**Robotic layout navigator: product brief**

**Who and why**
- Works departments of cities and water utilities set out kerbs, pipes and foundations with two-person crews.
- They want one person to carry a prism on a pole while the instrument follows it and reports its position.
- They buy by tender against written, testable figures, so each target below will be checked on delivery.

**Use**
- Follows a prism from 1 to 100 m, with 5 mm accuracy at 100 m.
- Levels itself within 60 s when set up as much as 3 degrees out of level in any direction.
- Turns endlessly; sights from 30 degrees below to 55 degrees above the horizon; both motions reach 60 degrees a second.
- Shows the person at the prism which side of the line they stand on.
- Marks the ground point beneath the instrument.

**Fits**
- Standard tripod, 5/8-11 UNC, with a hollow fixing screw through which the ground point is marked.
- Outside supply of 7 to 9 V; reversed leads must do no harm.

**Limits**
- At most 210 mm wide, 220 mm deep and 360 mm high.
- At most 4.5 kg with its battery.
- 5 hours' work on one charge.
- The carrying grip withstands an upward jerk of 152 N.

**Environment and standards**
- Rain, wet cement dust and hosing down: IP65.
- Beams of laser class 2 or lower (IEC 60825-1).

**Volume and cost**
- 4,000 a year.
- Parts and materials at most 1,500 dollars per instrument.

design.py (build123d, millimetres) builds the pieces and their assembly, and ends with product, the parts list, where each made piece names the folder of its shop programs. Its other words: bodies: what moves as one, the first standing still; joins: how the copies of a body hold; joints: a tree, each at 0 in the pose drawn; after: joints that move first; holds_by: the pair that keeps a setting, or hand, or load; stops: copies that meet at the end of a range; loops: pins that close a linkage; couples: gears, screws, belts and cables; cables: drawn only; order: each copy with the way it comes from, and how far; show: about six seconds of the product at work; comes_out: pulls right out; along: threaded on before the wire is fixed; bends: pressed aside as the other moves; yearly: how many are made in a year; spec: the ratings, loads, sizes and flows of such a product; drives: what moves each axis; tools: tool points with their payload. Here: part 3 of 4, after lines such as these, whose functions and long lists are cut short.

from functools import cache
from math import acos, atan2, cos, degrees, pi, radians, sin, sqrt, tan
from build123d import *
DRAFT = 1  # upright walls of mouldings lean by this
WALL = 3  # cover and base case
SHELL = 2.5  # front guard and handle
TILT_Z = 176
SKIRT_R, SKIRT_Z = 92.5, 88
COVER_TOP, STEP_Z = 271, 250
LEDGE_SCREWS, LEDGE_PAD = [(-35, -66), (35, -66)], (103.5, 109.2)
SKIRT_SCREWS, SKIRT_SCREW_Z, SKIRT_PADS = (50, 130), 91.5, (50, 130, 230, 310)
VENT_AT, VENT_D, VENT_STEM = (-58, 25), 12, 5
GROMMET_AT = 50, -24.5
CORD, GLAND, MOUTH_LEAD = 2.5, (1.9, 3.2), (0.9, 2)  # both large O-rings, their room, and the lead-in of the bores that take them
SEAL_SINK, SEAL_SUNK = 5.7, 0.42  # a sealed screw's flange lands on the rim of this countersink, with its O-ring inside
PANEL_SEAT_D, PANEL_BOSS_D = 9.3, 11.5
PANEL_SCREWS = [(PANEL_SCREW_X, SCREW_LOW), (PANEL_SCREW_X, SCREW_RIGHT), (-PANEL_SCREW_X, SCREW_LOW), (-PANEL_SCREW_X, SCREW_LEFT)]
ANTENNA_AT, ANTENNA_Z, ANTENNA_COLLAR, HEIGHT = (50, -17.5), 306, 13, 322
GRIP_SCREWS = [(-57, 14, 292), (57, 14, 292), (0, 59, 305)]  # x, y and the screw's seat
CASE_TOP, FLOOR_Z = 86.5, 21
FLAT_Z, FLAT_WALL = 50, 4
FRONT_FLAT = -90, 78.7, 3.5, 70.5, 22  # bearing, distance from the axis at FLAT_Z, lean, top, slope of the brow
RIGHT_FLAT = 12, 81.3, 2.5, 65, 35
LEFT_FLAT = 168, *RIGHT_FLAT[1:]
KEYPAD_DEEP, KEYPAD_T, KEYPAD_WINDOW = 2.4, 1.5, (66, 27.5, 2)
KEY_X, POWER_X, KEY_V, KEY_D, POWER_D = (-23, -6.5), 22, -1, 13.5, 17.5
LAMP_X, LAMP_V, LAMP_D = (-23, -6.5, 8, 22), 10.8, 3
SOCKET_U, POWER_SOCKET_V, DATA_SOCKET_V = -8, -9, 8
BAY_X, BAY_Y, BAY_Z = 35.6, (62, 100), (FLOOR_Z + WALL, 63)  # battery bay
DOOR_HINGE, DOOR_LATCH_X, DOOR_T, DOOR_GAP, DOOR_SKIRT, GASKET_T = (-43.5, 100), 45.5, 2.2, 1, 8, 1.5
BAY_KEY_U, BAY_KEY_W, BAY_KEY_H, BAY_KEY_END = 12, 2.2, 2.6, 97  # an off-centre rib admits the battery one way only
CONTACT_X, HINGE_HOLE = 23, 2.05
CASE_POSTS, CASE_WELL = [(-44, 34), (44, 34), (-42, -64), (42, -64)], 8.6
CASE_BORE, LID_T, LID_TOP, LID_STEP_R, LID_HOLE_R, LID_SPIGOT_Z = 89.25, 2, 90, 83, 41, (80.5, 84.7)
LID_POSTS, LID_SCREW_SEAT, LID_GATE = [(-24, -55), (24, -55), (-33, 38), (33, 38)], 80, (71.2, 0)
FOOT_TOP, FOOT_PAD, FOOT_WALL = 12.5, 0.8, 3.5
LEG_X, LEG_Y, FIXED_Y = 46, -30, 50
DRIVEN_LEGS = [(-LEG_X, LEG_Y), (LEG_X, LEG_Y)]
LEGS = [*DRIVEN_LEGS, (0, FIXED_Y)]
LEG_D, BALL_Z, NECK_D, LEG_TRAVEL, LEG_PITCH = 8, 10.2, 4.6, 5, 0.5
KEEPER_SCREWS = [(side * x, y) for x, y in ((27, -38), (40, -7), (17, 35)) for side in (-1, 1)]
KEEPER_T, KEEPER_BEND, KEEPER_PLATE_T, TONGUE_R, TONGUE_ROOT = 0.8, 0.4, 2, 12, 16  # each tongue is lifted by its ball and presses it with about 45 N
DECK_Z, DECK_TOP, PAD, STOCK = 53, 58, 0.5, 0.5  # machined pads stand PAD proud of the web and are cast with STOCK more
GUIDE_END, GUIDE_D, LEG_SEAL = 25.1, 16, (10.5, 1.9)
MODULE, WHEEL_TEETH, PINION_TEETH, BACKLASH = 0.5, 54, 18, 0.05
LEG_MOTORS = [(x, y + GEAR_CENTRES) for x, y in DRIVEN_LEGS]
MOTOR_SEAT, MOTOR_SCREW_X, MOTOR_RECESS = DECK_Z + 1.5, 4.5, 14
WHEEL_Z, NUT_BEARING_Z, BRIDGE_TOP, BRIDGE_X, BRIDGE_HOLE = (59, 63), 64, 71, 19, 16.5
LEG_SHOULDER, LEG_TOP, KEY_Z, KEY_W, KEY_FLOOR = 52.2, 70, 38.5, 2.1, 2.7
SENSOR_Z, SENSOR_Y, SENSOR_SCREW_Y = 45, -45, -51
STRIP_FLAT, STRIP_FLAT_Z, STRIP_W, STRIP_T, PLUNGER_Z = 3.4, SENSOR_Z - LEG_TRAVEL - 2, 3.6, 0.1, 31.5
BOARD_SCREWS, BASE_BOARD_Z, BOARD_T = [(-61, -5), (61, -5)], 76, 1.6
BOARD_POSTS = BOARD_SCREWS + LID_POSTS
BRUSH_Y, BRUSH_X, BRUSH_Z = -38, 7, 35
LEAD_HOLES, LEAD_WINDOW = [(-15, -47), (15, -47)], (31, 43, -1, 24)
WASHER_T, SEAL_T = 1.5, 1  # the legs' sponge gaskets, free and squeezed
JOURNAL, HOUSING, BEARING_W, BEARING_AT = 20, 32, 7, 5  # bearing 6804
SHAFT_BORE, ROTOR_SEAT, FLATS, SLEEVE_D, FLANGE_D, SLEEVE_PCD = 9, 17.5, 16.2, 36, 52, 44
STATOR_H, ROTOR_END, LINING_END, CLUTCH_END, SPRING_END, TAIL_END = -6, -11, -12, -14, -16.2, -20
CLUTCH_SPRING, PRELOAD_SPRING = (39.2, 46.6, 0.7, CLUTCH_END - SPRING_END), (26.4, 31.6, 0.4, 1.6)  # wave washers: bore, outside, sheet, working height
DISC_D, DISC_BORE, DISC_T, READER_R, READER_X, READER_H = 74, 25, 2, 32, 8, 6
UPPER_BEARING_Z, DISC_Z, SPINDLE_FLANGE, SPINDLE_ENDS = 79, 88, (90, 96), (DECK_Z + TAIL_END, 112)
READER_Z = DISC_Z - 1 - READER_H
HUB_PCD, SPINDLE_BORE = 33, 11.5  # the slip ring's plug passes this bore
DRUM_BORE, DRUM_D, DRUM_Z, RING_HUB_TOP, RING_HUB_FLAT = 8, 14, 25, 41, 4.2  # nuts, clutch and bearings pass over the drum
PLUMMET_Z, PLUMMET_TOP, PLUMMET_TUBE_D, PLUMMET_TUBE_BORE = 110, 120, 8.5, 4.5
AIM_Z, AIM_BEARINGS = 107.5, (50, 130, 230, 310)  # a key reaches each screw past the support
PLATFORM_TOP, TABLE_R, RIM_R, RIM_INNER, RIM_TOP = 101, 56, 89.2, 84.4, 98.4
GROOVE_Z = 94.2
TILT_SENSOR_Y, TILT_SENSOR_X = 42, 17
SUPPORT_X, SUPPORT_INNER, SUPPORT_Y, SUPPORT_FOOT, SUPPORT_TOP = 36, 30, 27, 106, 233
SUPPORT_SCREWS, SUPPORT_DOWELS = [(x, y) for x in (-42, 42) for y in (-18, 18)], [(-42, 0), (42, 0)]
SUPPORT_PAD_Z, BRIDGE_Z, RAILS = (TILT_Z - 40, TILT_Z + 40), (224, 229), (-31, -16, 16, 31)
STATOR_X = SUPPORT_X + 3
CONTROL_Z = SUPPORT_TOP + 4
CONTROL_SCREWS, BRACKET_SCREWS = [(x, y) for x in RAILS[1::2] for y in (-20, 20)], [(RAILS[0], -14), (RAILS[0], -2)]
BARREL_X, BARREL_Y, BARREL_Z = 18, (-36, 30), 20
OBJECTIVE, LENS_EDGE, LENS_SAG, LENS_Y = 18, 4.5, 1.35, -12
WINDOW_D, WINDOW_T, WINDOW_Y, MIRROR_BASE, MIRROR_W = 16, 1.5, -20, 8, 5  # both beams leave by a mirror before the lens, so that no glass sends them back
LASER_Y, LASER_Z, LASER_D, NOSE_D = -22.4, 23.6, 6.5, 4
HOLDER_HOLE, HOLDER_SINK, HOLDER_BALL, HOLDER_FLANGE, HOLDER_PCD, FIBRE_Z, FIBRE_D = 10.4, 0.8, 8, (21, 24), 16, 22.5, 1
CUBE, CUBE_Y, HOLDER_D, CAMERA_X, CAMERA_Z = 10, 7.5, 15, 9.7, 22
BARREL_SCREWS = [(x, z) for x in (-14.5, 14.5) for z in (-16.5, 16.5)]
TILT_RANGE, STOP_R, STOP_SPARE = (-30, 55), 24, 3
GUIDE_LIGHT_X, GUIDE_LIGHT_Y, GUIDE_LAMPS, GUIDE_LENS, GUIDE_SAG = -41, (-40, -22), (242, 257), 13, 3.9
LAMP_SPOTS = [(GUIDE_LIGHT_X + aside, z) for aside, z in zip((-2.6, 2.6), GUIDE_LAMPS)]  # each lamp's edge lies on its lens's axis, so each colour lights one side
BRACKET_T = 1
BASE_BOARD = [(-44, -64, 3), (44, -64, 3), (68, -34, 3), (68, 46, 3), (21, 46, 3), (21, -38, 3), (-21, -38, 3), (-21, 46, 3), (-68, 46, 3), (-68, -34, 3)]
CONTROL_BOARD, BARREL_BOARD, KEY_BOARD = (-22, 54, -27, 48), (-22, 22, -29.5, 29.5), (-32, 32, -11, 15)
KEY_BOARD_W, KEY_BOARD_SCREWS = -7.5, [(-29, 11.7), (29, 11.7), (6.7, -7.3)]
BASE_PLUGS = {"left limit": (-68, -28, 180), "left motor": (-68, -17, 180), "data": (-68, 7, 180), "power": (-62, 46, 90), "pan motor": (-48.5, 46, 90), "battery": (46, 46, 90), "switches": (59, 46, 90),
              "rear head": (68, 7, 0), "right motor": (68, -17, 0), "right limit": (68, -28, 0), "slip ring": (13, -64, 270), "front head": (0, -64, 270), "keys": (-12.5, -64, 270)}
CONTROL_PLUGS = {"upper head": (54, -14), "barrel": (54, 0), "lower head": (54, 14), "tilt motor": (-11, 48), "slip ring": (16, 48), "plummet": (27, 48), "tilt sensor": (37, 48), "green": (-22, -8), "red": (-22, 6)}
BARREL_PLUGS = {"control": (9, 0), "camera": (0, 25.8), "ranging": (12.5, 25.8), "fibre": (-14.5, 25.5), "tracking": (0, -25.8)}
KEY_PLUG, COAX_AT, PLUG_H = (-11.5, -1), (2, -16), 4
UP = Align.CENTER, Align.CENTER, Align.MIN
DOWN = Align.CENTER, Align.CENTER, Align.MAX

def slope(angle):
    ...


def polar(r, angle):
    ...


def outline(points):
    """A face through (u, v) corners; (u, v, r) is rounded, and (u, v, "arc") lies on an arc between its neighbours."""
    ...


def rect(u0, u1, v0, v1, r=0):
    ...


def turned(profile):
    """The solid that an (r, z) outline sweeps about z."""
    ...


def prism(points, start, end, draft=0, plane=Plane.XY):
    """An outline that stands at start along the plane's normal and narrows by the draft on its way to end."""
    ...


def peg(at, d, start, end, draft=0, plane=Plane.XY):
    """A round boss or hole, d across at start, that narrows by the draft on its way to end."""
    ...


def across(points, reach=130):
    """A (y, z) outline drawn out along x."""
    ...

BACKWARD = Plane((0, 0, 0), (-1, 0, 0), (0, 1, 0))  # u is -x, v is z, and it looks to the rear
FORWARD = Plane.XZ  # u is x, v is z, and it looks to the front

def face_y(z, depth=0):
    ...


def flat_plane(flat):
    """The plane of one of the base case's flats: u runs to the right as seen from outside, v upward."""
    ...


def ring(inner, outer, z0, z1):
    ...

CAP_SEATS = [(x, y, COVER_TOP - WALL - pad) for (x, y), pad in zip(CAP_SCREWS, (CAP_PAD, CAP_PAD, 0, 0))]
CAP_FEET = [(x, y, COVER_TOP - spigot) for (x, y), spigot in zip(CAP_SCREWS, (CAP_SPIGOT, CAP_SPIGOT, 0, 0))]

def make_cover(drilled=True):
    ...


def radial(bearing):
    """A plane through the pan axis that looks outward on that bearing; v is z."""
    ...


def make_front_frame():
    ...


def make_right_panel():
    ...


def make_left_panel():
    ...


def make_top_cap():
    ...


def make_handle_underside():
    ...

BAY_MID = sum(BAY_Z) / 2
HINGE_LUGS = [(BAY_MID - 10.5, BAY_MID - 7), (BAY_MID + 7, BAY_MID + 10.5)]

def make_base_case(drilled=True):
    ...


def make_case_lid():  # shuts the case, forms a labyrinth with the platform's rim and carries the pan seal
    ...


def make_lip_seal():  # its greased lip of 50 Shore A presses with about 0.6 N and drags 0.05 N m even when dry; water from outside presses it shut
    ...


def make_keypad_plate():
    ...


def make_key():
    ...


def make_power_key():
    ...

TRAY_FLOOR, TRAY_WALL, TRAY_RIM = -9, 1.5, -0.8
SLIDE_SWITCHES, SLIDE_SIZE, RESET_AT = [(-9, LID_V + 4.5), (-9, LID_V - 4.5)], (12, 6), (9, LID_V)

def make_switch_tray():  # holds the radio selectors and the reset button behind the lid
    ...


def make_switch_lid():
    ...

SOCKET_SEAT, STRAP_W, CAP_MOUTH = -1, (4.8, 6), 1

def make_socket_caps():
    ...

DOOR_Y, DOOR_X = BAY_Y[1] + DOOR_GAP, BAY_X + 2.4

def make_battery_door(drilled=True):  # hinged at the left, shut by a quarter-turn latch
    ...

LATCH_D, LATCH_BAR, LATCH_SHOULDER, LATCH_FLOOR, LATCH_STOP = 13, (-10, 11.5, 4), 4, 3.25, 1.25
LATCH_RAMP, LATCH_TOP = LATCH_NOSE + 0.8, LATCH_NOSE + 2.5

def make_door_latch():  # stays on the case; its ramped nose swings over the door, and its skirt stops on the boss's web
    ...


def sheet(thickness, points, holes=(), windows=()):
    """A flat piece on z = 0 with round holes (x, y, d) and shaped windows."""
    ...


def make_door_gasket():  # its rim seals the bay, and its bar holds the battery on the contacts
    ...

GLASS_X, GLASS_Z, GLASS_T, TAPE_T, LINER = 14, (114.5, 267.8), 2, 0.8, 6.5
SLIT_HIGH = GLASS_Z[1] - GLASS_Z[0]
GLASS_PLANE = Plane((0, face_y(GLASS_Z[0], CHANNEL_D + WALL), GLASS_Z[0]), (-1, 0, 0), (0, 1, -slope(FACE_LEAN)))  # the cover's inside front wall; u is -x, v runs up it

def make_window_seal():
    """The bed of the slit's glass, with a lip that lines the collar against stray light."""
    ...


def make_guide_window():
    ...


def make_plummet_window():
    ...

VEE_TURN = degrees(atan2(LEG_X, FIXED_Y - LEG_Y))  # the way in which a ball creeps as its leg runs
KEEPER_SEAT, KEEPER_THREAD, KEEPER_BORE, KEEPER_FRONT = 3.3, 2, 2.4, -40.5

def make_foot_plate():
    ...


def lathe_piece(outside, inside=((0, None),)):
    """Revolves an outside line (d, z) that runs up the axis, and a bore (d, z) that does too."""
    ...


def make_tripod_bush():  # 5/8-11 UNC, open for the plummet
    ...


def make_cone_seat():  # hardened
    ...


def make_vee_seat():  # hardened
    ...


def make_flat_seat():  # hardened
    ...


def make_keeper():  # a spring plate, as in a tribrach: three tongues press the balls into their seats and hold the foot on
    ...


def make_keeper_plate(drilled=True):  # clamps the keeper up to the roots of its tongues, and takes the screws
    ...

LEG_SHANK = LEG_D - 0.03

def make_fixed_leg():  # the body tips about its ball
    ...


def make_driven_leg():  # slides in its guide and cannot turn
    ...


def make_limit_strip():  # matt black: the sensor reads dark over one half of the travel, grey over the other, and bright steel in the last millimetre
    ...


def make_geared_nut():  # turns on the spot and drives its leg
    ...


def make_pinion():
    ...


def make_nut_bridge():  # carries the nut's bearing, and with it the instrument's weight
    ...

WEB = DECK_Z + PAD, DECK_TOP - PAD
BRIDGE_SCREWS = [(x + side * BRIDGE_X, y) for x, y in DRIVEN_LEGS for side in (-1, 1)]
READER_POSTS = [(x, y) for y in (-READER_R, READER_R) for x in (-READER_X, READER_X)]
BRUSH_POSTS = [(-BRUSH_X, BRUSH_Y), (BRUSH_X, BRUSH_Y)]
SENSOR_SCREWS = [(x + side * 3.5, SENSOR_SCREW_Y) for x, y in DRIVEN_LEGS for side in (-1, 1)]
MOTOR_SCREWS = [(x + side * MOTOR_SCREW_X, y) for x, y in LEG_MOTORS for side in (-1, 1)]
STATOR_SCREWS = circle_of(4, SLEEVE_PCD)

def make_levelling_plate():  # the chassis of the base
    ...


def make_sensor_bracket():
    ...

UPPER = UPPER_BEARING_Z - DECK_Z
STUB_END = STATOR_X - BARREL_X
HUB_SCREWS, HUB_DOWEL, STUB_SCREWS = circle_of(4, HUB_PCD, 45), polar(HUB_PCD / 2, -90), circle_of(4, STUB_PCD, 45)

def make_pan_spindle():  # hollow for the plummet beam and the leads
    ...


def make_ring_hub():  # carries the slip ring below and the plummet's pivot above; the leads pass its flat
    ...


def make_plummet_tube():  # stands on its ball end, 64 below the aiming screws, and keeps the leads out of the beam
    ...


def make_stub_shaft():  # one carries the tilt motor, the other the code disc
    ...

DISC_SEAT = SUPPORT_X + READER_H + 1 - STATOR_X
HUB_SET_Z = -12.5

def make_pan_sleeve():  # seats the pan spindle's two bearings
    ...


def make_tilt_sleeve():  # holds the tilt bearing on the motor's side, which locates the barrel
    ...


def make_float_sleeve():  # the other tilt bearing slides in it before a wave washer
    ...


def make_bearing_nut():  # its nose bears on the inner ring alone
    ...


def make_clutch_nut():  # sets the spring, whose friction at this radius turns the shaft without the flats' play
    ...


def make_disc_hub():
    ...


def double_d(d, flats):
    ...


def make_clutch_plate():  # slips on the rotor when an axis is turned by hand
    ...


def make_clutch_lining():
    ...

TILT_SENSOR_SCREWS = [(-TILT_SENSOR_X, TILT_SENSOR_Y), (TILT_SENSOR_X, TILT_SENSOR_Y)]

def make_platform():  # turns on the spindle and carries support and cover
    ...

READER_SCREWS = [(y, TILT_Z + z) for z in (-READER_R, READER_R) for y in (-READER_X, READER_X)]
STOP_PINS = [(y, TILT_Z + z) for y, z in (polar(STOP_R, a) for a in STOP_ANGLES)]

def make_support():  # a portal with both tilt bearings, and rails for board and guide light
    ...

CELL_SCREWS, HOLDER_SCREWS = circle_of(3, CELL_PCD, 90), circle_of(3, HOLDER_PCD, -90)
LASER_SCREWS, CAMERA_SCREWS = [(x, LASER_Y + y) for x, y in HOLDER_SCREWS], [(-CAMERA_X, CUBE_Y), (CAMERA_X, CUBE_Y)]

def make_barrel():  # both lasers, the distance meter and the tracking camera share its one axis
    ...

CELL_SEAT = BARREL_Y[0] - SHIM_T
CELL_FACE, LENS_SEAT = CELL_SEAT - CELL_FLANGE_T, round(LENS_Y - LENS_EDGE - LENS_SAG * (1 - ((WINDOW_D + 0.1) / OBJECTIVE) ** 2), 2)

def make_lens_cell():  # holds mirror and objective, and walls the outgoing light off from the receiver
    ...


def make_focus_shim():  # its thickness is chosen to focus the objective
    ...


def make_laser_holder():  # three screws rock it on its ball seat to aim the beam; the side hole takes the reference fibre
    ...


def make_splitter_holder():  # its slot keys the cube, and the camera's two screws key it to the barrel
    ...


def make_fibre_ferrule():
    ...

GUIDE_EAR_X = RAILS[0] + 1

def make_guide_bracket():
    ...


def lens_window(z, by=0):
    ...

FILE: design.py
@cache
def make_guide_holder():  # two lamps behind two lenses
    front, rear = GUIDE_LIGHT_Y
    with BuildPart() as holder:
        add(prism(rect(-GUIDE_LIGHT_X - 8.2, -GUIDE_LIGHT_X + 8.2, GUIDE_LAMPS[0] - 8.2, GUIDE_LAMPS[1] + 8.2, 2), front, rear, DRAFT, BACKWARD))
        add([prism(rect(-GUIDE_EAR_X - 3, -GUIDE_EAR_X + 5, z - 3, z + 3, 1.5), front, rear, DRAFT, BACKWARD) for z in GUIDE_LAMPS])
        add([prism(lens_window(z, 0.05), front, front + 2, plane=BACKWARD).fuse(prism(lens_window(z, -0.6), front + 1, rear - 2, DRAFT, BACKWARD)) for z in GUIDE_LAMPS], mode=Mode.SUBTRACT)
        add([peg((-x, z), 5.1, rear - 3, rear + 1, plane=BACKWARD) for x, z in LAMP_SPOTS], mode=Mode.SUBTRACT)
        add([peg((-GUIDE_EAR_X, z), 1.8, rear, rear - 7, 0.5, BACKWARD).fuse(peg((-GUIDE_EAR_X, z), 2.8, front, rear - 6.5, DRAFT, BACKWARD)) for z in GUIDE_LAMPS], mode=Mode.SUBTRACT)
    return holder.part


@cache
def make_guide_lens():
    """A square cylinder lens, f 15: it images the lamp's edge as a sharp upright border, and leaves the light spread upward and downward."""
    half = GUIDE_LENS / 2
    with BuildPart() as lens:
        add(prism([(-half, 0), (half, 0), (half, 2), (0, 2 + GUIDE_SAG, "arc"), (-half, 2)], -half - 1, half + 1, plane=Plane.XZ))
        add(prism(rect(-half, half, -half, half, 1.1), 0, 3 + GUIDE_SAG, DRAFT), mode=Mode.INTERSECT)
    return lens.part


@cache
def make_base_board():
    return sheet(BOARD_T, BASE_BOARD, [(*at, 3.2) for at in BOARD_POSTS])


@cache
def make_control_board():
    return sheet(BOARD_T, rect(*CONTROL_BOARD, 3), [(*at, 3.2) for at in CONTROL_SCREWS])


@cache
def make_barrel_board():
    return sheet(BOARD_T, rect(*BARREL_BOARD, 3), [(*at, 2.2) for at in BARREL_SCREWS])


@cache
def make_key_board():
    return sheet(BOARD_T, rect(*KEY_BOARD, 3), [(*at, 2.4) for at in KEY_BOARD_SCREWS])


# ---------------------------------------------------------------- Bought parts

@cache
def cap_screw(d, length):
    """ISO 4762"""
    head, key = {1.6: (3, 1.5), 2: (3.8, 1.5), 2.5: (4.5, 2), 3: (5.5, 2.5), 4: (7, 3)}[d]
    with BuildPart() as screw:
        add(turned([(0, -length), (0.38 * d, -length), (d / 2, 0.12 * d - length), (d / 2, 0), (head / 2, 0), (head / 2, 0.9 * d), (head / 2 - 0.08 * d, d), (0, d)]))
        with BuildSketch(Plane.XY.offset(d)):
            RegularPolygon(key / 2, 6, major_radius=False)
        extrude(amount=-0.55 * d, mode=Mode.SUBTRACT)
    return screw.part


@cache
def button_screw(length):
    """ISO 7380, M3"""
    with BuildPart() as screw:
        add(turned([(0, -length), (1.15, -length), (1.5, 0.36 - length), (1.5, 0), (2.85, 0), (2.85, 0.25), (2.2, 1.1, "arc"), (1.2, 1.65), (0, 1.65)]))
        with BuildSketch(Plane.XY.offset(1.65)):
            RegularPolygon(1, 6, major_radius=False)
        extrude(amount=-1.1, mode=Mode.SUBTRACT)
    return screw.part


@cache
def flanged_screw(length):
    """ISO 7380-2, M3"""
    with BuildPart() as screw:
        add(button_screw(length))
        add(ring(3, 6.9, 0, 0.5))
    return screw.part


@cache
def tapping_screw(d, length):
    with BuildPart() as screw:
        add(turned([(0, -length), (0.1 * d, -length), (d / 2, 0.8 * d - length), (d / 2, 0), (0.95 * d, 0), (0.95 * d, 0.48 * d), (0.62 * d, 0.83 * d), (0, 0.83 * d)]))
        with BuildSketch(Plane.XY.offset(d)):
            Rectangle(d, 0.22 * d)
            Rectangle(0.22 * d, d)
        extrude(amount=-0.6 * d, mode=Mode.SUBTRACT)
    return screw.part


@cache
def set_screw(length):
    """ISO 4026, M3"""
    with BuildPart() as screw:
        add(turned([(0, -length), (1.15, -length), (1.5, 0.36 - length), (1.5, 0), (0, 0)]))
        with BuildSketch():
            RegularPolygon(0.75, 6, major_radius=False)
        extrude(amount=-1.5, mode=Mode.SUBTRACT)
    return screw.part


@cache
def dowel(d, length):
    """ISO 2338"""
    return lathe_piece([(0.8 * d, 0), (d, 0.1 * d), (d, length - 0.1 * d), (0.8 * d, length)])


@cache
def tube(inner, outer, z0, z1):
    """Washers, inserts, bearing rings and sleeves."""
    return lathe_piece([(outer, z0), (outer, z1)], [(inner, z0), (inner, z1)])


@cache
def bearing_rings(bore_d, outside, wide, parting):
    """A deep-groove bearing as two pieces; the row of balls goes with the outer ring and runs in the inner ring's groove."""
    race = [(parting, 0), (parting, 0.3 * wide), ((parting + bore_d) / 2, wide / 2, "arc"), (parting, 0.7 * wide), (parting, wide)]
    return lathe_piece(race, [(bore_d, 0), (bore_d, wide)]), turned([*((p[0] / 2, *p[1:]) for p in race), (outside / 2, wide), (outside / 2, 0)])


@cache
def o_ring(inner, cord):
    with BuildPart() as seal:
        Torus((inner + cord) / 2, cord / 2)
    return seal.part

@cache
def wave_washer(inner, outer, thickness, high):
    """Three waves, at its working height."""
    wave = (high - thickness) / 2
    rims = [Edge.make_spline([(*polar(d / 2, a), wave + wave * cos(radians(3 * a))) for a in range(0, 360, 10)], periodic=True) for d in (inner, outer)]
    with BuildPart() as washer:
        extrude(Face.make_surface_from_curves(*rims), amount=thickness, dir=(0, 0, 1))
    return washer.part


@cache
def slotted_nut(d, outer, high):
    with BuildPart() as nut:
        add(ring(d, outer, 0, high))
        with PolarLocations(outer / 2, 4):
            Box(1, 1, 2 * high, mode=Mode.SUBTRACT)
    return nut.part


@cache
def hex_nut(d, flats, high):
    with BuildPart() as nut:
        with BuildSketch():
            RegularPolygon(flats / 2, 6, major_radius=False)
            Circle(d / 2, mode=Mode.SUBTRACT)
        extrude(amount=high)
    return nut.part


@cache
def make_shoulder_screw():
    """The shoulder stands on z = 0."""
    with BuildPart() as screw:
        add(lathe_piece([(2.3, -5), (3, -4.6), (3, 0), (4, 0), (4, LATCH_SHOULDER), (7, LATCH_SHOULDER), (7, LATCH_TOP - 0.3), (6.4, LATCH_TOP)]))
        with BuildSketch(Plane.XY.offset(LATCH_TOP)):
            RegularPolygon(1, 6, major_radius=False)
        extrude(amount=-1.3, mode=Mode.SUBTRACT)
    return screw.part


PLUNGER_NOSE = 0.3  # of its 0.8, the ball stands out this far


@cache
def make_ball_plunger():
    with BuildPart() as plunger:
        add(peg((0, 0), 4, -9, 0))
        with Locations((0, 0, PLUNGER_NOSE - 1.25)):
            Sphere(1.25)
        add(prism(rect(-0.3, 0.3, -2, 2), -9, -8.3), mode=Mode.SUBTRACT)
    return plunger.part


@cache
def make_gear_motor():
    """N20 with its 12 x 10 gearbox; the seat is z = 0."""
    with BuildPart() as motor:
        Box(12, 10, 1.5, align=DOWN)
        with Locations((0, 0, -8)):
            Box(12, 10, 1, align=DOWN)
        with Locations((4.9, -3.9, -0.5), (-4.9, 3.9, -0.5)):
            Cylinder(1, 8, align=DOWN)
        with Locations((-1.8, -1.8, -8.2)):
            Cylinder(2.9, 3.2, align=UP)
        Cylinder(2, 0.8, align=UP)
        Cylinder(1.53, 4, mode=Mode.SUBTRACT)
        with Locations((-MOTOR_SCREW_X, 0, 0), (MOTOR_SCREW_X, 0, 0)):
            Cylinder(0.8, 4, mode=Mode.SUBTRACT)
        add(prism(double_d(12, 10), -9, -24))
        with Locations((0, 0, -24)):
            Cylinder(2.5, 1, align=DOWN)
        with Locations((-4, 0, -24), (4, 0, -24)):
            Box(0.4, 1.8, 3, align=DOWN)  # terminals
    return motor.part


@cache
def make_gear_motor_shaft():
    with BuildPart() as shaft:
        add([peg((0, 0), 3, -4.5, 10), peg((0, 0), 7, -4.5, -1.7)])
        add(prism(rect(-2, 2, 1, 3), 1, 11), mode=Mode.SUBTRACT)
    return shaft.part


@cache
def make_stator():
    """Travelling-wave stator: a toothed bronze ring on a web, with the piezo ring on its back."""
    with BuildPart() as stator:
        add(turned([(14.75, 0), (25, 0), (25, -0.6), (30, -0.6), (30, STATOR_H), (25.3, STATOR_H), (25.3, -2), (14.75, -2)]))
        with Locations((0, 0, STATOR_H)):
            with PolarLocations(27.7, 36):
                Box(6, 0.8, 4, mode=Mode.SUBTRACT)
        with PolarLocations(SLEEVE_PCD / 2, 4):
            Hole(1.7)
    return stator.part


@cache
def make_rotor():
    return lathe_piece([(54, ROTOR_END), (59, ROTOR_END + 2.5), (59, STATOR_H)], [(ROTOR_SEAT + 0.06, ROTOR_END), (ROTOR_SEAT + 0.06, STATOR_H), (24, STATOR_H), (24, ROTOR_END + 2.5), (52, ROTOR_END + 2.5), (52, STATOR_H)])


@cache
def make_read_head():
    with BuildPart() as head:
        Box(2 * READER_X + 6, 10, 2.5, align=UP)
        Box(10, 10, READER_H, align=UP)
        with Locations((-READER_X, 0), (READER_X, 0)):
            Hole(1.1)
    return head.part


@cache
def make_slip_ring():
    """Six tracks on an insulating drum."""
    with BuildPart() as drum:
        add(ring(DRUM_BORE, DRUM_D, DRUM_Z, SPINDLE_ENDS[0]))
        add([ring(DRUM_D - 1, DRUM_D + 1, DRUM_Z + 1.5 + 1.2 * k, DRUM_Z + 1.8 + 1.2 * k) for k in range(5)], mode=Mode.SUBTRACT)
    return drum.part


@cache
def make_brush_block():
    with BuildPart() as block:
        add([prism(rect(-BRUSH_X - 3, BRUSH_X + 3, BRUSH_Y - 3, BRUSH_Y + 3), BRUSH_Z - 3, BRUSH_Z), prism(rect(-4, 4, BRUSH_Y - 3, -DRUM_D / 2 - 4), 25.5, 32.5)])
        add([prism(rect(-3, 3, -DRUM_D / 2 - 4, -DRUM_D / 2), 25.8 + 1.2 * k, 26.2 + 1.2 * k) for k in range(6)])  # brushes
        add([peg(at, 2.2, BRUSH_Z - 4, BRUSH_Z + 1) for at in BRUSH_POSTS], mode=Mode.SUBTRACT)
    return block.part


@cache
def make_limit_sensor():
    """Looks along +y from its seat, y = 0; its screw is 4 below the eye."""
    with BuildPart() as sensor:
        add(prism(rect(-5, 5, 0, 5), -7, 3))
        add(peg((0, -4), 2, 1, -6, plane=FORWARD), mode=Mode.SUBTRACT)
    return sensor.part


@cache
def make_tilt_sensor():
    with BuildPart() as sensor:
        Box(2 * TILT_SENSOR_X + 8, 16, 2, align=UP)
        Box(26, 20, 18, align=UP)
        with Locations((-TILT_SENSOR_X, 0), (TILT_SENSOR_X, 0)):
            Hole(1.7)
    return sensor.part


@cache
def make_laser():
    """A diode with its collimator in a brass tube; the light leaves toward -z from z = 0."""
    return lathe_piece([(LASER_D, 0), (LASER_D, 13), (4, 13), (4, 14)])


@cache
def make_objective():
    r = OBJECTIVE / 2
    radius = (r * r + LENS_SAG ** 2) / (2 * LENS_SAG)
    with BuildPart() as glass:
        revolve(Plane.XZ * outline([(0, 0), (r, 0), (r, LENS_EDGE), (r / 2, LENS_EDGE + LENS_SAG - radius + sqrt(radius ** 2 - r * r / 4), "arc"), (0, LENS_EDGE + LENS_SAG)]), Axis.Z)
    return glass.part


@cache
def make_mirror():
    """A knife-edge prism, silvered on both legs; its base lies on y = 0."""
    with BuildPart() as mirror_prism:
        add(across([(0, -MIRROR_BASE / 2), (0, MIRROR_BASE / 2), (-MIRROR_BASE / 2, 0)], MIRROR_W / 2))
    return mirror_prism.part


@cache
def make_camera():
    """An image sensor under a small board, with its plug on top."""
    with BuildPart() as camera:
        add([prism(rect(-CAMERA_X - 2.3, CAMERA_X + 2.3, -6, 6, 1), 0, BOARD_T), peg((0, 0), 6.5, 0, -1.8), prism(rect(-4, 4, 1, 6), BOARD_T, BOARD_T + PLUG_H)])
        with Locations((-CAMERA_X, 0), (CAMERA_X, 0)):
            Hole(1.05)
    return camera.part


@cache
def block(u0, u1, v0, v1, z0, z1, r=0):
    with BuildPart() as piece:
        add(prism(rect(u0, u1, v0, v1, r), z0, z1))
    return piece.part


@cache
def make_led():
    with BuildPart() as led:
        add(turned([(0, 0), (2.9, 0), (2.9, 1), (2.5, 1), (2.5, 6.1), (1.77, 7.87, "arc"), (0, 8.6)]))
        with Locations((-1.27, 0), (1.27, 0)):
            Box(0.5, 0.5, 4, align=DOWN)
    return led.part


@cache
def make_antenna():
    tip = HEIGHT - ANTENNA_Z
    with BuildPart() as antenna:
        revolve(Plane.XZ * outline([(0, -7), (3, -7), (3, 0), (4.3, 0), (3.8, tip - 3.6), (2.6, tip - 1, "arc"), (0, tip)]), Axis.Z)
    return antenna.part


@cache
def panel_socket(d, top):
    """A sealed round socket; the flange's seat is z = 0."""
    return lathe_piece([(d, -12), (d, 0), (d + 3, 0), (d + 3, 1.8), (d, 1.8), (d, top)], [(0, None)]).cut(peg((0, 0), d - 3, top, top - 4))


@cache
def make_slide_switch():
    w, h = SLIDE_SIZE
    with BuildPart() as switch:
        Box(w - 0.1, h - 0.1, 6, align=DOWN)
        Box(w + 2, h + 2, 0.8, align=UP)
        with Locations((-2, 0)):
            Box(3, 3, 5.5, align=UP)
    return switch.part


@cache
def make_battery():
    with BuildPart() as pack:
        add(prism(rect(-35, 35, -19, 19, 3), -37.7, 0))
        add(prism(rect(8, 30, -7, 7, 2), 0, 0.4))  # pull tab, folded flat
        add(prism(rect(BAY_KEY_U - 1.7, BAY_KEY_U + 1.7, -20, BAY_Z[0] - BAY_MID + BAY_KEY_H + 0.6), -38, BAY_KEY_END - BAY_Y[1] + 1), mode=Mode.SUBTRACT)  # its groove is shut at the door's end
    return pack.part


@cache
def make_battery_contacts():
    with BuildPart() as contacts:
        add([prism(rect(-6.95, 6.95, -4.95, 4.95), -WALL - 4, -0.2), prism(rect(-9, 9, -7, 7), -WALL - 4, -WALL - 0.1)])
        with GridLocations(4, 1, 3, 1):
            Box(1.5, 6, 0.6)  # spring blades, as the battery presses them: plus, thermistor, minus
    return contacts.part


@cache
def make_reset_button():
    return lathe_piece([(6, -6), (6, 0), (8, 0), (8, 1), (3, 1), (3, 6)])


@cache
def make_light_pipe():
    return lathe_piece([(LAMP_D, KEY_BOARD_W + 1.4), (LAMP_D, KEYPAD_T - KEYPAD_DEEP)])


@cache
def make_grommet():
    return lathe_piece([(6, -WALL - 2), (9, -WALL - 0.6), (9, -WALL), (7.8, -WALL), (7.8, 0), (10, 0), (10, 1.2)], [(1.2, -WALL - 2), (1.2, 1.2)])


@cache
def make_breather():
    """A membrane under a low cap; the cap's seat is z = 0."""
    return lathe_piece([(VENT_STEM, -WALL - 1), (VENT_STEM, 0), (VENT_D, 0), (VENT_D, 3.5, 1.5), (0, 3.5)])


# ---------------------------------------------------------------- Assembly

def on(plane, spots, w=0, turn=0):
    """Places on a plane, w along its normal; turn=180 for what points the other way."""
    return [plane.location * Pos(*at[:2], w) * Rot(turn, 0, 0) for at in spots]


def above(spots, z):
    return on(Plane.XY, spots, z)


def below(spots, z):
    return on(Plane.XY, spots, z, 180)


PAN = Plane.XY.offset(DECK_Z)
TILT_DRIVE, TILT_ENCODER = (Plane((side * STATOR_X, 0, TILT_Z), (0, -side, 0), (-side, 0, 0)) for side in (-1, 1))
MOTORS, STUBS = [PAN, TILT_DRIVE], [TILT_DRIVE, TILT_ENCODER]
KEYPAD, SWITCH_PANEL, SOCKET_PANEL = (flat_plane(flat) for flat in (FRONT_FLAT, RIGHT_FLAT, LEFT_FLAT))
BARREL = Pos(0, 0, TILT_Z)
BEARING_SEATS = [PAN.offset(BEARING_AT), PAN.offset(UPPER), TILT_DRIVE.offset(BEARING_AT), TILT_ENCODER.offset(BEARING_AT)]
LEG_PLACES = [Location(at, 90) for at in DRIVEN_LEGS]  # keyways face the rear, and the strips their sensors
MESHED = Rot(0, 0, 180 / PINION_TEETH)
LATCH = BACKWARD.location * Pos(-DOOR_LATCH_X, BAY_MID, BAY_Y[1])
EMITTERS = [BARREL * Rot(0, turn, 0) * Pos(0, LASER_Y) for turn in (180, 0)]  # the tracking laser below, the ranging laser above
SIGHT = BARREL * BACKWARD.location
CAP_HEADS, LEDGE_HEADS, CASE_HEADS = [Pos(*at) * Rot(180, 0, 0) for at in CAP_SEATS], above(LEDGE_SCREWS, LEDGE_PAD[1]), below(CASE_POSTS, WEB[0] - SHELL)
READERS = [(0, -READER_R), (0, READER_R)]

if __name__ == "__main__":
    assembly = Compound(children=[
        Location() * make_foot_plate(),  # Foot plate-1
        Location() * make_tripod_bush(),  # Tripod bush-1
        Pos(*LEGS[2]) * make_cone_seat(),  # Cone seat-1
        Location(LEGS[0], VEE_TURN) * make_vee_seat(),  # Vee seat-1
        Pos(*LEGS[1]) * make_flat_seat(),  # Flat seat-1
        Pos(0, 0, FOOT_TOP) * make_keeper(),  # Keeper-1
        Pos(0, 0, FOOT_TOP + KEEPER_T) * make_keeper_plate(),  # Keeper plate-1
        *[place * cap_screw(KEEPER_THREAD, 12) for place in below(KEEPER_SCREWS, KEEPER_SEAT)],  # Keeper screw
        Location() * make_levelling_plate(),  # Levelling plate-1
        Pos(*LEGS[2]) * make_fixed_leg(),  # Fixed leg-1
        Pos(*LEGS[2], DECK_TOP) * cap_screw(4, 12),  # Leg screw-1
        *[place * make_driven_leg() for place in LEG_PLACES],  # Driven leg
        *[place * Pos(KEY_FLOOR + 0.2, 0, KEY_Z) * Rot(0, 90, 0) * dowel(2, 6) for place in LEG_PLACES],  # Guide pin
        *[place * Pos(-STRIP_FLAT, 0, SENSOR_Z) * Rot(0, -90, 0) * make_limit_strip() for place in LEG_PLACES],  # Limit strip
        *[Pos(x + side * (LEG_SHANK / 2 + PLUNGER_NOSE), y, PLUNGER_Z) * Rot(0, -90 * side, 0) * make_ball_plunger() for (x, y), side in zip(DRIVEN_LEGS, (-1, 1))],  # Guide plunger
        *[place * o_ring(LEG_D, 1.5) for place in above(LEGS, GUIDE_END + LEG_SEAL[1] / 2)],  # Leg seal
        *[place * tube(6.4, 12, 0, 0.5) for place in above(DRIVEN_LEGS, DECK_TOP)],  # Thrust washer
        *[place * make_geared_nut() for place in above(DRIVEN_LEGS, 0)],  # Geared nut
        *[place * tube(10, 12.9, 0, 5) for place in above(DRIVEN_LEGS, NUT_BEARING_Z)],  # Nut bearing inner
        *[place * tube(12.9, 19, 0, 5) for place in above(DRIVEN_LEGS, NUT_BEARING_Z)],  # Nut bearing outer
        *[place * make_nut_bridge() for place in above(DRIVEN_LEGS, 0)],  # Nut bridge
        *[place * cap_screw(3, 20) for place in above(BRIDGE_SCREWS, BRIDGE_TOP)],  # Bridge screw
        *[place * make_gear_motor() for place in above(LEG_MOTORS, DECK_Z)],  # Leg motor
        *[place * MESHED * make_gear_motor_shaft() for place in above(LEG_MOTORS, DECK_Z)],  # Leg motor shaft
        *[place * cap_screw(1.6, 3) for place in above(MOTOR_SCREWS, MOTOR_SEAT)],  # Motor screw
        *[place * MESHED * make_pinion() for place in above(LEG_MOTORS, 0)],  # Pinion
        *[place * make_sensor_bracket() for place in below([(x, SENSOR_Y + BRACKET_T) for x, y in DRIVEN_LEGS], WEB[0])],  # Sensor bracket
        *[place * cap_screw(2, 5) for place in below(SENSOR_SCREWS, WEB[0] - BRACKET_T)],  # Sensor bracket screw
        *[Pos(x, SENSOR_Y + BRACKET_T, SENSOR_Z) * make_limit_sensor() for x, y in DRIVEN_LEGS],  # Limit sensor
        *[place * cap_screw(2, 5) for place in on(FORWARD, [(x, SENSOR_Z - 4) for x, y in DRIVEN_LEGS], -SENSOR_Y)],  # Sensor screw
        Pos(0, 0, BASE_BOARD_Z) * make_base_board(),  # Base board-1
        *[place * cap_screw(3, 8) for place in above(BOARD_SCREWS, BASE_BOARD_Z + BOARD_T)],  # Base board screw
        PAN.location * make_pan_sleeve(),  # Pan sleeve-1
        PAN.location * make_pan_spindle(),  # Pan spindle-1
        *[seat.location * bearing_rings(JOURNAL, HOUSING, BEARING_W, 23.8)[0] for seat in BEARING_SEATS],  # Axis bearing inner
        *[seat.location * bearing_rings(JOURNAL, HOUSING, BEARING_W, 23.8)[1] for seat in BEARING_SEATS],  # Axis bearing outer
        *[axis.location * make_bearing_nut() for axis in (PAN, *STUBS)],  # Bearing nut
        *[axis.location * make_stator() for axis in MOTORS],  # Ring motor stator
        *[axis.location * make_rotor() for axis in MOTORS],  # Ring motor rotor
        *[place * cap_screw(3, 12) for place in on(PAN, STATOR_SCREWS, -2, 180)],  # Pan stator screw
        *[axis.location * Pos(0, 0, LINING_END) * make_clutch_lining() for axis in MOTORS],  # Clutch lining
        *[axis.location * Pos(0, 0, CLUTCH_END) * make_clutch_plate() for axis in MOTORS],  # Clutch plate
        *[axis.location * Pos(0, 0, SPRING_END) * wave_washer(*CLUTCH_SPRING) for axis in MOTORS],  # Clutch spring
        *[axis.location * make_clutch_nut() for axis in MOTORS],  # Clutch nut
        *[place * tube(DISC_BORE, DISC_D, 0, DISC_T) for place in (Pos(0, 0, DISC_Z), TILT_ENCODER.location * Pos(0, 0, -DISC_SEAT - DISC_T))],  # Code disc
        *[place * make_read_head() for place in above(READERS, READER_Z) + on(Plane.YZ, [(y, TILT_Z + z) for y, z in READERS], SUPPORT_X)],  # Read head
        *[place * cap_screw(2, 6) for place in above(READER_POSTS, READER_Z + 2.5) + on(Plane.YZ, READER_SCREWS, SUPPORT_X + 2.5)],  # Read head screw
        Location() * make_ring_hub(),  # Ring hub-1
        Location() * make_slip_ring(),  # Slip ring drum-1
        Location() * make_brush_block(),  # Slip ring brushes-1
        *[place * cap_screw(2, 8) for place in below(BRUSH_POSTS, BRUSH_Z - 3)],  # Brush screw
        Location() * make_plummet_tube(),  # Plummet tube-1
        Pos(0, 0, PLUMMET_Z) * make_laser(),  # Plummet laser-1
        *[radial(a).location * Pos(0, AIM_Z, PLUMMET_TUBE_D / 2 + 6) * set_screw(6) for a in AIM_BEARINGS],  # Aiming screw
        Location() * make_platform(),  # Platform-1
        *[place * cap_screw(4, 10) for place in above(HUB_SCREWS, PLATFORM_TOP)],  # Hub screw
        *[place * dowel(3, 10) for place in above([HUB_DOWEL], SPINDLE_FLANGE[0] + 0.5) + above(SUPPORT_DOWELS, SUPPORT_FOOT - 10.5)],  # Dowel
        Pos(0, 0, GROOVE_Z + GLAND[1] / 2) * o_ring(174, CORD),  # Cover seal-1
        Pos(0, TILT_SENSOR_Y, PLATFORM_TOP) * make_tilt_sensor(),  # Tilt sensor-1
        *[place * cap_screw(3, 8) for place in above(TILT_SENSOR_SCREWS, PLATFORM_TOP + 2)],  # Tilt sensor screw
        Location() * make_support(),  # Support-1
        *[place * cap_screw(4, 12) for place in above(SUPPORT_SCREWS, SUPPORT_FOOT)],  # Support screw
        *[place * dowel(3, 12) for place in on(Plane.YZ, STOP_PINS, -SUPPORT_X) + on(Plane.YZ, [(STOP_R, TILT_Z)], -BARREL_X - 9)],  # Stop pin
        *[place * tube(2.5, 5, 0, 5) for place in on(Plane.YZ, STOP_PINS, 7 - SUPPORT_X)],  # Stop sleeve
        BARREL * make_barrel(),  # Barrel-1
        SIGHT * make_lens_cell(),  # Lens cell-1
        SIGHT * Pos(0, 0, CELL_SEAT) * make_focus_shim(),  # Focus shim-1
        *[BARREL * place * cap_screw(2, 8) for place in on(BACKWARD, CELL_SCREWS, CELL_FACE, 180)],  # Cell screw
        SIGHT * tube(0, WINDOW_D, WINDOW_Y, WINDOW_Y + WINDOW_T),  # Mirror window-1
        BARREL * Pos(0, WINDOW_Y) * make_mirror(),  # Send mirror-1
        FORWARD.location * Pos(0, TILT_Z, -LENS_Y) * make_objective(),  # Objective-1
        *[place * make_laser_holder() for place in EMITTERS],  # Laser holder
        EMITTERS[0] * Pos(0, 0, LASER_Z) * make_laser(),  # Tracking laser-1
        EMITTERS[1] * Pos(0, 0, LASER_Z) * make_laser(),  # Ranging laser-1
        *[emitter * place * cap_screw(2, 8) for emitter in EMITTERS for place in above(HOLDER_SCREWS, HOLDER_FLANGE[1])],  # Collimating screw
        BARREL * Pos(0, CUBE_Y) * make_splitter_holder(),  # Splitter holder-1
        BARREL * Pos(0, CUBE_Y) * block(-CUBE / 2, CUBE / 2, -CUBE / 2, CUBE / 2, -CUBE / 2, CUBE / 2),  # Splitter-1
        SIGHT * Pos(0, 0, CUBE_Y + CUBE / 2) * tube(0, 8, 0, 1),  # Echo filter-1
        BARREL * Pos(0, CUBE_Y, CAMERA_Z) * make_camera(),  # Tracking camera-1
        *[BARREL * place * cap_screw(2, 8) for place in above(CAMERA_SCREWS, CAMERA_Z + BOARD_T)],  # Camera screw
        BARREL * FORWARD.location * Pos(*BARREL_PLUGS["fibre"], -BARREL_Y[1]) * make_fibre_ferrule(),  # Fibre ferrule-1
        BACKWARD.location * Pos(0, TILT_Z, BARREL_Y[1]) * make_barrel_board(),  # Barrel board-1
        *[place * cap_screw(2, 6) for place in on(BACKWARD, [(x, TILT_Z + z) for x, z in BARREL_SCREWS], BARREL_Y[1] + BOARD_T)],  # Barrel board screw
        *[axis.location * make_stub_shaft() for axis in STUBS],  # Stub shaft
        *[place * cap_screw(2.5, 6) for axis in STUBS for place in on(axis, STUB_SCREWS, STUB_END - 3, 180)],  # Stub screw
        TILT_DRIVE.location * make_tilt_sleeve(),  # Tilt sleeve-1
        TILT_ENCODER.location * make_float_sleeve(),  # Float sleeve-1
        TILT_ENCODER.location * Pos(0, 0, BEARING_AT - PRELOAD_SPRING[3]) * wave_washer(*PRELOAD_SPRING),  # Preload spring-1
        *[place * cap_screw(3, 10) for place in on(TILT_DRIVE, STATOR_SCREWS, -2, 180)],  # Tilt stator screw
        *[place * cap_screw(3, 8) for place in on(TILT_ENCODER, STATOR_SCREWS, 0, 180)],  # Sleeve screw
        TILT_ENCODER.location * tube(7, SHAFT_BORE - 0.05, TAIL_END - 1, STUB_END + 5),  # Lead liner-1
        TILT_ENCODER.location * make_disc_hub(),  # Disc hub-1
        TILT_ENCODER.location * radial(90).location * Pos(0, HUB_SET_Z, FLATS / 2 + 5) * set_screw(5),  # Hub set screw-1
        *[place * tube(3.2, 6, SUPPORT_TOP, CONTROL_Z) for place in above(CONTROL_SCREWS, 0)],  # Board spacer
        Pos(0, 0, CONTROL_Z) * make_control_board(),  # Control board-1
        *[place * cap_screw(3, 10) for place in above(CONTROL_SCREWS, CONTROL_Z + BOARD_T)],  # Control board screw
        Pos(RAILS[0], GUIDE_LIGHT_Y[1], SUPPORT_TOP) * make_guide_bracket(),  # Guide bracket-1
        *[place * cap_screw(3, 5) for place in above(BRACKET_SCREWS, SUPPORT_TOP + BRACKET_T)],  # Guide bracket screw
        Location() * make_guide_holder(),  # Guide holder-1
        *[place * tapping_screw(2.2, 6.5) for place in on(BACKWARD, [(-GUIDE_EAR_X, z) for z in GUIDE_LAMPS], GUIDE_LIGHT_Y[1] + BRACKET_T)],  # Guide holder screw
        *[place * make_guide_lens() for place in on(FORWARD, [(GUIDE_LIGHT_X, z) for z in GUIDE_LAMPS], -GUIDE_LIGHT_Y[0] - 2)],  # Guide lens
        FORWARD.location * Pos(*LAMP_SPOTS[0], -GUIDE_LIGHT_Y[1] - 1) * make_led(),  # Green guide lamp-1
        FORWARD.location * Pos(*LAMP_SPOTS[1], -GUIDE_LIGHT_Y[1] - 1) * make_led(),  # Red guide lamp-1
        *[place * tube(8.4, 14, 0, WASHER_T) for place in below(LEGS, GUIDE_END)],  # Leg gasket
        Location() * make_base_case(),  # Base case-1
        *[place * flanged_screw(10) for place in CASE_HEADS],  # Case screw
        Location() * make_case_lid(),  # Case lid-1
        Pos(0, 0, LID_SPIGOT_Z[1] - CORD / 2 - 0.1) * o_ring(174, CORD),  # Lid seal-1
        Location() * make_lip_seal(),  # Lip seal-1
        *[place * cap_screw(3, 10) for place in above(LID_POSTS, LID_SCREW_SEAT)],  # Lid screw
        Pos(0, 0, FLOOR_Z) * make_plummet_window(),  # Plummet window-1
        KEYPAD.location * make_keypad_plate(),  # Keypad plate-1
        *[place * make_key() for place in on(KEYPAD, [(x, KEY_V) for x in KEY_X])],  # Key
        KEYPAD.location * Pos(POWER_X, KEY_V) * make_power_key(),  # Power key-1
        *[place * make_light_pipe() for place in on(KEYPAD, [(x, LAMP_V) for x in LAMP_X])],  # Light pipe
        KEYPAD.location * Pos(0, 0, KEY_BOARD_W - BOARD_T) * make_key_board(),  # Key board-1
        *[place * tapping_screw(2.2, 6.5) for place in on(KEYPAD, KEY_BOARD_SCREWS, KEY_BOARD_W - BOARD_T, 180)],  # Key board screw
        SWITCH_PANEL.location * make_switch_tray(),  # Switch tray-1
        *[place * make_slide_switch() for place in on(SWITCH_PANEL, SLIDE_SWITCHES, TRAY_FLOOR)],  # Radio switch
        SWITCH_PANEL.location * Pos(*RESET_AT, TRAY_FLOOR) * make_reset_button(),  # Reset button-1
        SWITCH_PANEL.location * make_switch_lid(),  # Switch lid-1
        SOCKET_PANEL.location * Pos(SOCKET_U, POWER_SOCKET_V, SOCKET_SEAT) * panel_socket(12, 8),  # Power socket-1
        SOCKET_PANEL.location * Pos(SOCKET_U, POWER_SOCKET_V, -FLAT_WALL - 2) * hex_nut(12, 14, 2),  # Power socket nut-1
        SOCKET_PANEL.location * Pos(SOCKET_U, DATA_SOCKET_V, SOCKET_SEAT) * panel_socket(8, 5.5),  # Data socket-1
        SOCKET_PANEL.location * Pos(SOCKET_U, DATA_SOCKET_V, -FLAT_WALL - 2) * hex_nut(8, 10, 2),  # Data socket nut-1
        SOCKET_PANEL.location * make_socket_caps(),  # Socket caps-1
        BACKWARD.location * Pos(-CONTACT_X, BAY_MID, BAY_Y[0]) * make_battery_contacts(),  # Battery contacts-1
        BACKWARD.location * Pos(0, BAY_MID, BAY_Y[1]) * make_battery(),  # Battery-1
        Location() * make_battery_door(),  # Battery door-1
        BACKWARD.location * Pos(0, 0, DOOR_Y - GASKET_T) * make_door_gasket(),  # Door gasket-1
        *[Pos(*DOOR_HINGE, z) * dowel(2, 10) for z in (HINGE_LUGS[0][0], HINGE_LUGS[1][1] - 10)],  # Hinge pin
        LATCH * tube(3, 4, -5.7, 0),  # Latch insert-1
        LATCH * make_door_latch(),  # Door latch-1
        LATCH * Pos(0, 0, LATCH_FLOOR) * wave_washer(4.5, 5.8, 0.15, LATCH_SHOULDER - LATCH_FLOOR),  # Latch spring-1
        LATCH * make_shoulder_screw(),  # Latch screw-1
        Location() * make_cover(),  # Cover-1

        *[FORWARD.location * Pos(x, z, -face_y(z, PANEL_BOSS_D)) * tube(3, 4, -5.7, 0) for x, z in PANEL_SCREWS],  # Panel insert
        GLASS_PLANE.location * make_window_seal(),  # Window seal-1
        GLASS_PLANE.location * block(-GLASS_X, GLASS_X, 0, SLIT_HIGH, TAPE_T, TAPE_T + GLASS_T),  # Slit glass-1
        GLASS_PLANE.location * make_guide_window(),  # Guide window-1
        Pos(*VENT_AT, STEP_Z) * make_breather(),  # Breather-1
        Pos(*GROMMET_AT, COVER_TOP) * make_grommet(),  # Grommet-1
        Location() * make_top_cap(),  # Top cap-1
        Location() * make_handle_underside(),  # Handle underside-1
        *[Pos(*at) * Rot(180, 0, 0) * tapping_screw(2.9, 9.5) for at in GRIP_SCREWS],  # Handle screw
        *[place * tube(3, 4, -5.7, 0) for place in [Pos(*at) * Rot(180, 0, 0) for at in CAP_FEET]],  # Cap insert
        *[place * flanged_screw(8) for place in CAP_HEADS],  # Cap screw
        *[place * Pos(0, 0, -SEAL_SUNK) * o_ring(3, 1) for place in CAP_HEADS + LEDGE_HEADS + CASE_HEADS],  # Sealing washer
        Pos(*ANTENNA_AT, ANTENNA_Z) * make_antenna(),  # Antenna-1
        Pos(*ANTENNA_AT, ANTENNA_Z - SHELL - 2) * slotted_nut(6, 8, 2),  # Antenna nut-1
        *[place * flanged_screw(12) for place in LEDGE_HEADS],  # Ledge screw
        *[radial(a).location * Pos(0, SKIRT_SCREW_Z, SKIRT_R - (SKIRT_SCREW_Z - SKIRT_Z) * slope(DRAFT)) * button_screw(8) for a in SKIRT_SCREWS],  # Skirt screw
        Location() * make_front_frame(),  # Front frame-1
        Location() * make_left_panel(),  # Left panel-1
        Location() * make_right_panel(),  # Right panel-1
        *[FORWARD.location * Pos(x, z, -face_y(z, PANEL_SEAT_D)) * button_screw(8) for x, z in PANEL_SCREWS],  # Panel screw
    ])


# ---------------------------------------------------------------- Product

def made(folder, material, finish, **more):
    return {"folder": folder, "material": material, "finish": finish, **more}


def unit(name, material, finish, grams, **more):
    return {"bought": name, "material": material, "finish": finish, "grams": grams, **more}


def thread(male, d, pitch, start, end, at=(0, 0)):
    return {"male": male, "d": d, "pitch": pitch, "from": [*at, start], "to": [*at, end]}


def many(name, last, first=1):
    return [f"{name}-{k}" for k in range(first, last + 1)]


def put(copies, way, travel=30):
    return {"put": [copies] if isinstance(copies, str) else copies, "from": list(way), "travel": travel}


def bearing(name, k):
    return [f"{name} inner-{k}", f"{name} outer-{k}"]


TOP, BOTTOM, LEFT, RIGHT, FRONT, REAR = (0, 0, 1), (0, 0, -1), (-1, 0, 0), (1, 0, 0), (0, -1, 0), (0, 1, 0)
YELLOW, GREY, CASTING, STEEL, HARD = "#e8b440 plastic", "#4a4c4e plastic", "aluminium A380", "stainless steel 303", "stainless steel 420"
LEG_MOTOR = "micro metal gear motor N20, 6 V, 100 rpm"
RING_MOTOR = "ring ultrasonic motor 60 mm, two phases of 130 V rms at 40 kHz, with feedback electrode, 0.5 N m, holds 1 N m"
SLIP_RING = "slip ring, 6 tracks, 2 A, bore 8"
SHAFT_THREADS = [thread(True, 16, 1, TAIL_END, SPRING_END), thread(True, 19, 1, -1, 4)]
SIDES = [("left", 1), ("right", 2)]
LATCH_OPEN = 90


def axis_motor(k, way):
    """Rotor, clutch and spring go over the shaft's tail; the nut sets the slip torque."""
    return [put(f"{name}-{k}", way) for name in ("Ring motor rotor", "Clutch lining", "Clutch plate", "Clutch spring", "Clutch nut")]


def sealed(screw, count, first_ring, way, travel):
    """Each screw gets its O-ring, which grips the shank, before it goes in."""
    return [step for k in range(1, count + 1) for step in (
        {"group": f"{screw} {k}", "steps": [{"put": [f"{screw}-{k}"]}, put(f"Sealing washer-{first_ring + k - 1}", -Vector(way), 15)]}, put(f"@{screw} {k}", way, travel))]


def lead(d, finish, body, corners, then=None):
    """A cable along straight runs with round bends; with then = (k, body) it goes on to another body from corner k."""
    spots, through = [Vector(*corner) for corner in corners], []
    ways = [(b - a).normalized() for a, b in zip(spots, spots[1:])]
    for k, spot in enumerate(spots):
        owner = then[1] if then and k >= then[0] else body
        if k in (0, len(ways)):
            through.append([owner, list(spot), list(ways[min(k, len(ways) - 1)])])
        else:
            reach = 3.3 * d * slope(ways[k - 1].get_angle(ways[k]) / 2)
            through += [[owner, list(spot - ways[k - 1] * reach), list(ways[k - 1])], [owner, list(spot + ways[k] * reach), list(ways[k])]]
    return {"d": d, "finish": f"{finish} plastic", "through": through}


def base_lead(d, finish, plug, drop, *corners, aside=0):
    """Leaves a socket at an edge of the base board, and drops beside the board to that height."""
    x, y, facing = BASE_PLUGS[plug]
    mouth = Vector(x, y, BASE_BOARD_Z + BOARD_T + PLUG_H / 2) + Vector(polar(aside, facing + 90))
    bend = mouth + Vector(polar(3.3 * d + 2, facing))
    return lead(d, finish, "base", [mouth, bend, (bend.X, bend.Y, drop), *corners])


def barrel_lead(d, finish, plug, *corners, high=PLUG_H):
    """Ends on the front of the barrel board; heights count from the tilt axis."""
    x, z = BARREL_PLUGS[plug]
    return lead(d, finish, "barrel", [Vector(corner) + Vector(0, 0, TILT_Z) for corner in (*corners, (x, BARREL_Y[1] - high - 5, z), (x, BARREL_Y[1] - high, z))])


def head_lead(d, finish, plug, *corners, body="head", then=None):
    """Ends in a socket at an edge of the control board."""
    (x, y), z = CONTROL_PLUGS[plug], CONTROL_Z + BOARD_T + PLUG_H / 2
    out = Vector(0, 1) if y == CONTROL_BOARD[3] else Vector(1 if x > 0 else -1, 0)
    return lead(d, finish, body, [*corners, Vector(x, y, z) + out * 10, (x, y, z)], then)


def riser(plug, x):
    """Up the support's rear edge and under the board to its socket."""
    return [(x, SUPPORT_Y + 3, 215), (CONTROL_PLUGS[plug][0], CONTROL_BOARD[3] + 10, 224)]


LEAD_X, LAMP_Y, READER_X_MID = (PLUMMET_TUBE_D + SPINDLE_BORE) / 4, GUIDE_LIGHT_Y[1] + 5, SUPPORT_X + READER_H / 2  # the slip ring's ribbon lies between the plummet's tube and the spindle
SLACK_Z, UNDER_BOARD, COIL_Z = 33, 69, 260  # leads to the case dip this low, so that it can be let down and unplugged; the antenna's lead is coiled for lifting the cover
CABLES = [
    *(base_lead(1.5, "red", f"{side} motor", 37, (x * (1 + 13 / LEG_X), y, DECK_Z - 25), (x * (1 + 4 / LEG_X), y, DECK_Z - 25.7)) for (side, k), (x, y) in zip(SIDES, LEG_MOTORS)),
    *(base_lead(1.5, "grey", f"{side} limit", SENSOR_Z, (DRIVEN_LEGS[k - 1][0] * (1 + 5 / LEG_X), SENSOR_Y + 3.5, SENSOR_Z - 1)) for side, k in SIDES),
    base_lead(1.8, "yellow", "pan motor", 48, (*polar(30, 130), DECK_Z - 3)),
    base_lead(2, "red", "power", 38, (-55, 42, SLACK_Z), (-53, 19, 41), SOCKET_PANEL.from_local_coords((SOCKET_U, POWER_SOCKET_V, SOCKET_SEAT - 12))),
    base_lead(1.5, "grey", "data", UNDER_BOARD, (-44, 3, 66), (-44, 17, 62), SOCKET_PANEL.from_local_coords((SOCKET_U, DATA_SOCKET_V + 1, SOCKET_SEAT - 12))),
    *(base_lead(1.2, "white", "switches", 36, (56 - aside, 30, SLACK_Z), (55, v, SLACK_Z), (55, v, FLAT_Z + at[1]), SWITCH_PANEL.from_local_coords((*at, TRAY_FLOOR - 6)), aside=aside)
      for at, aside, v in zip((*SLIDE_SWITCHES, RESET_AT), (2.5, -2.5, 0), (0, 4, 19))),
    base_lead(2.2, "red", "battery", SLACK_Z - 2, (CONTACT_X, 40, BAY_MID), (CONTACT_X, BAY_Y[0] - WALL - 4, BAY_MID)),
    *(base_lead(1.4, colour, "keys", 70, (-22 + aside, -65, 62), (-22 + aside, -64, SLACK_Z), (KEY_PLUG[0] + aside, -55, SLACK_Z), (KEY_PLUG[0] + aside, -55, FLAT_Z),
                KEYPAD.from_local_coords((KEY_PLUG[0] + aside, KEY_PLUG[1], KEY_BOARD_W - BOARD_T - PLUG_H)), aside=aside) for colour, aside in (("red", -0.8), ("grey", 0.8))),
    base_lead(1.6, "blue", "slip ring", UNDER_BOARD, (*LEAD_HOLES[1], UNDER_BOARD), (*LEAD_HOLES[1], 28), (3, BRUSH_Y - 3, 28)),
    *(base_lead(1.5, "grey", plug, UNDER_BOARD, (0, y, UNDER_BOARD), (0, y, READER_Z)) for plug, y in (("front head", -READER_R), ("rear head", READER_R - 3.5))),
    head_lead(1, "blue", "slip ring", (LEAD_X, 0, SPINDLE_ENDS[0]), (LEAD_X, 0, 117), (18, 0, 117), (29.5, SUPPORT_Y + 3, 119), *riser("slip ring", 29.5)),
    head_lead(1.2, "red", "plummet", (0, 0, PLUMMET_Z + 14), (27, SUPPORT_Y + 3, PLUMMET_Z + 14), *riser("plummet", 27)),
    head_lead(1.5, "grey", "tilt sensor", (13, TILT_SENSOR_Y, 114), (32, SUPPORT_Y + 3, 114), *riser("tilt sensor", 32)),
    head_lead(1.8, "yellow", "tilt motor", (-STATOR_X - 3, 21, TILT_Z + 21.5), (-STATOR_X - 3, 34, 211), (CONTROL_PLUGS["tilt motor"][0], CONTROL_BOARD[3] + 10, 224)),
    head_lead(1.5, "grey", "upper head", (READER_X_MID, 0, TILT_Z + READER_R + 5), (READER_X_MID, 0, 222), (CONTROL_BOARD[1] + 10, CONTROL_PLUGS["upper head"][1], 224)),
    head_lead(1.5, "grey", "lower head", (READER_X_MID, 0, TILT_Z - READER_R - 5), (READER_X_MID, 0, 128), (READER_X_MID, SUPPORT_Y + 3, 128), (READER_X_MID, SUPPORT_Y + 3, 215), (CONTROL_BOARD[1] + 10, CONTROL_PLUGS["lower head"][1], 224)),
    head_lead(1.8, "black", "barrel", (BARREL_PLUGS["control"][0], BARREL_Y[1] - PLUG_H, TILT_Z), (BARREL_PLUGS["control"][0], 0, TILT_Z), (CONTROL_BOARD[1] + 10, 0, TILT_Z), body="barrel", then=(2, "head")),
    head_lead(1.2, "green", "green", (LAMP_SPOTS[0][0], LAMP_Y, GUIDE_LAMPS[0]), (LAMP_SPOTS[0][0], CONTROL_PLUGS["green"][1], GUIDE_LAMPS[0])),
    head_lead(1.2, "red", "red", (LAMP_SPOTS[1][0], LAMP_Y, GUIDE_LAMPS[1]), (GUIDE_LIGHT_X - 5, LAMP_Y + 5, GUIDE_LAMPS[1]), (GUIDE_LIGHT_X - 5, LAMP_Y + 5, GUIDE_LAMPS[0]), (GUIDE_LIGHT_X - 5, CONTROL_PLUGS["red"][1], GUIDE_LAMPS[0])),
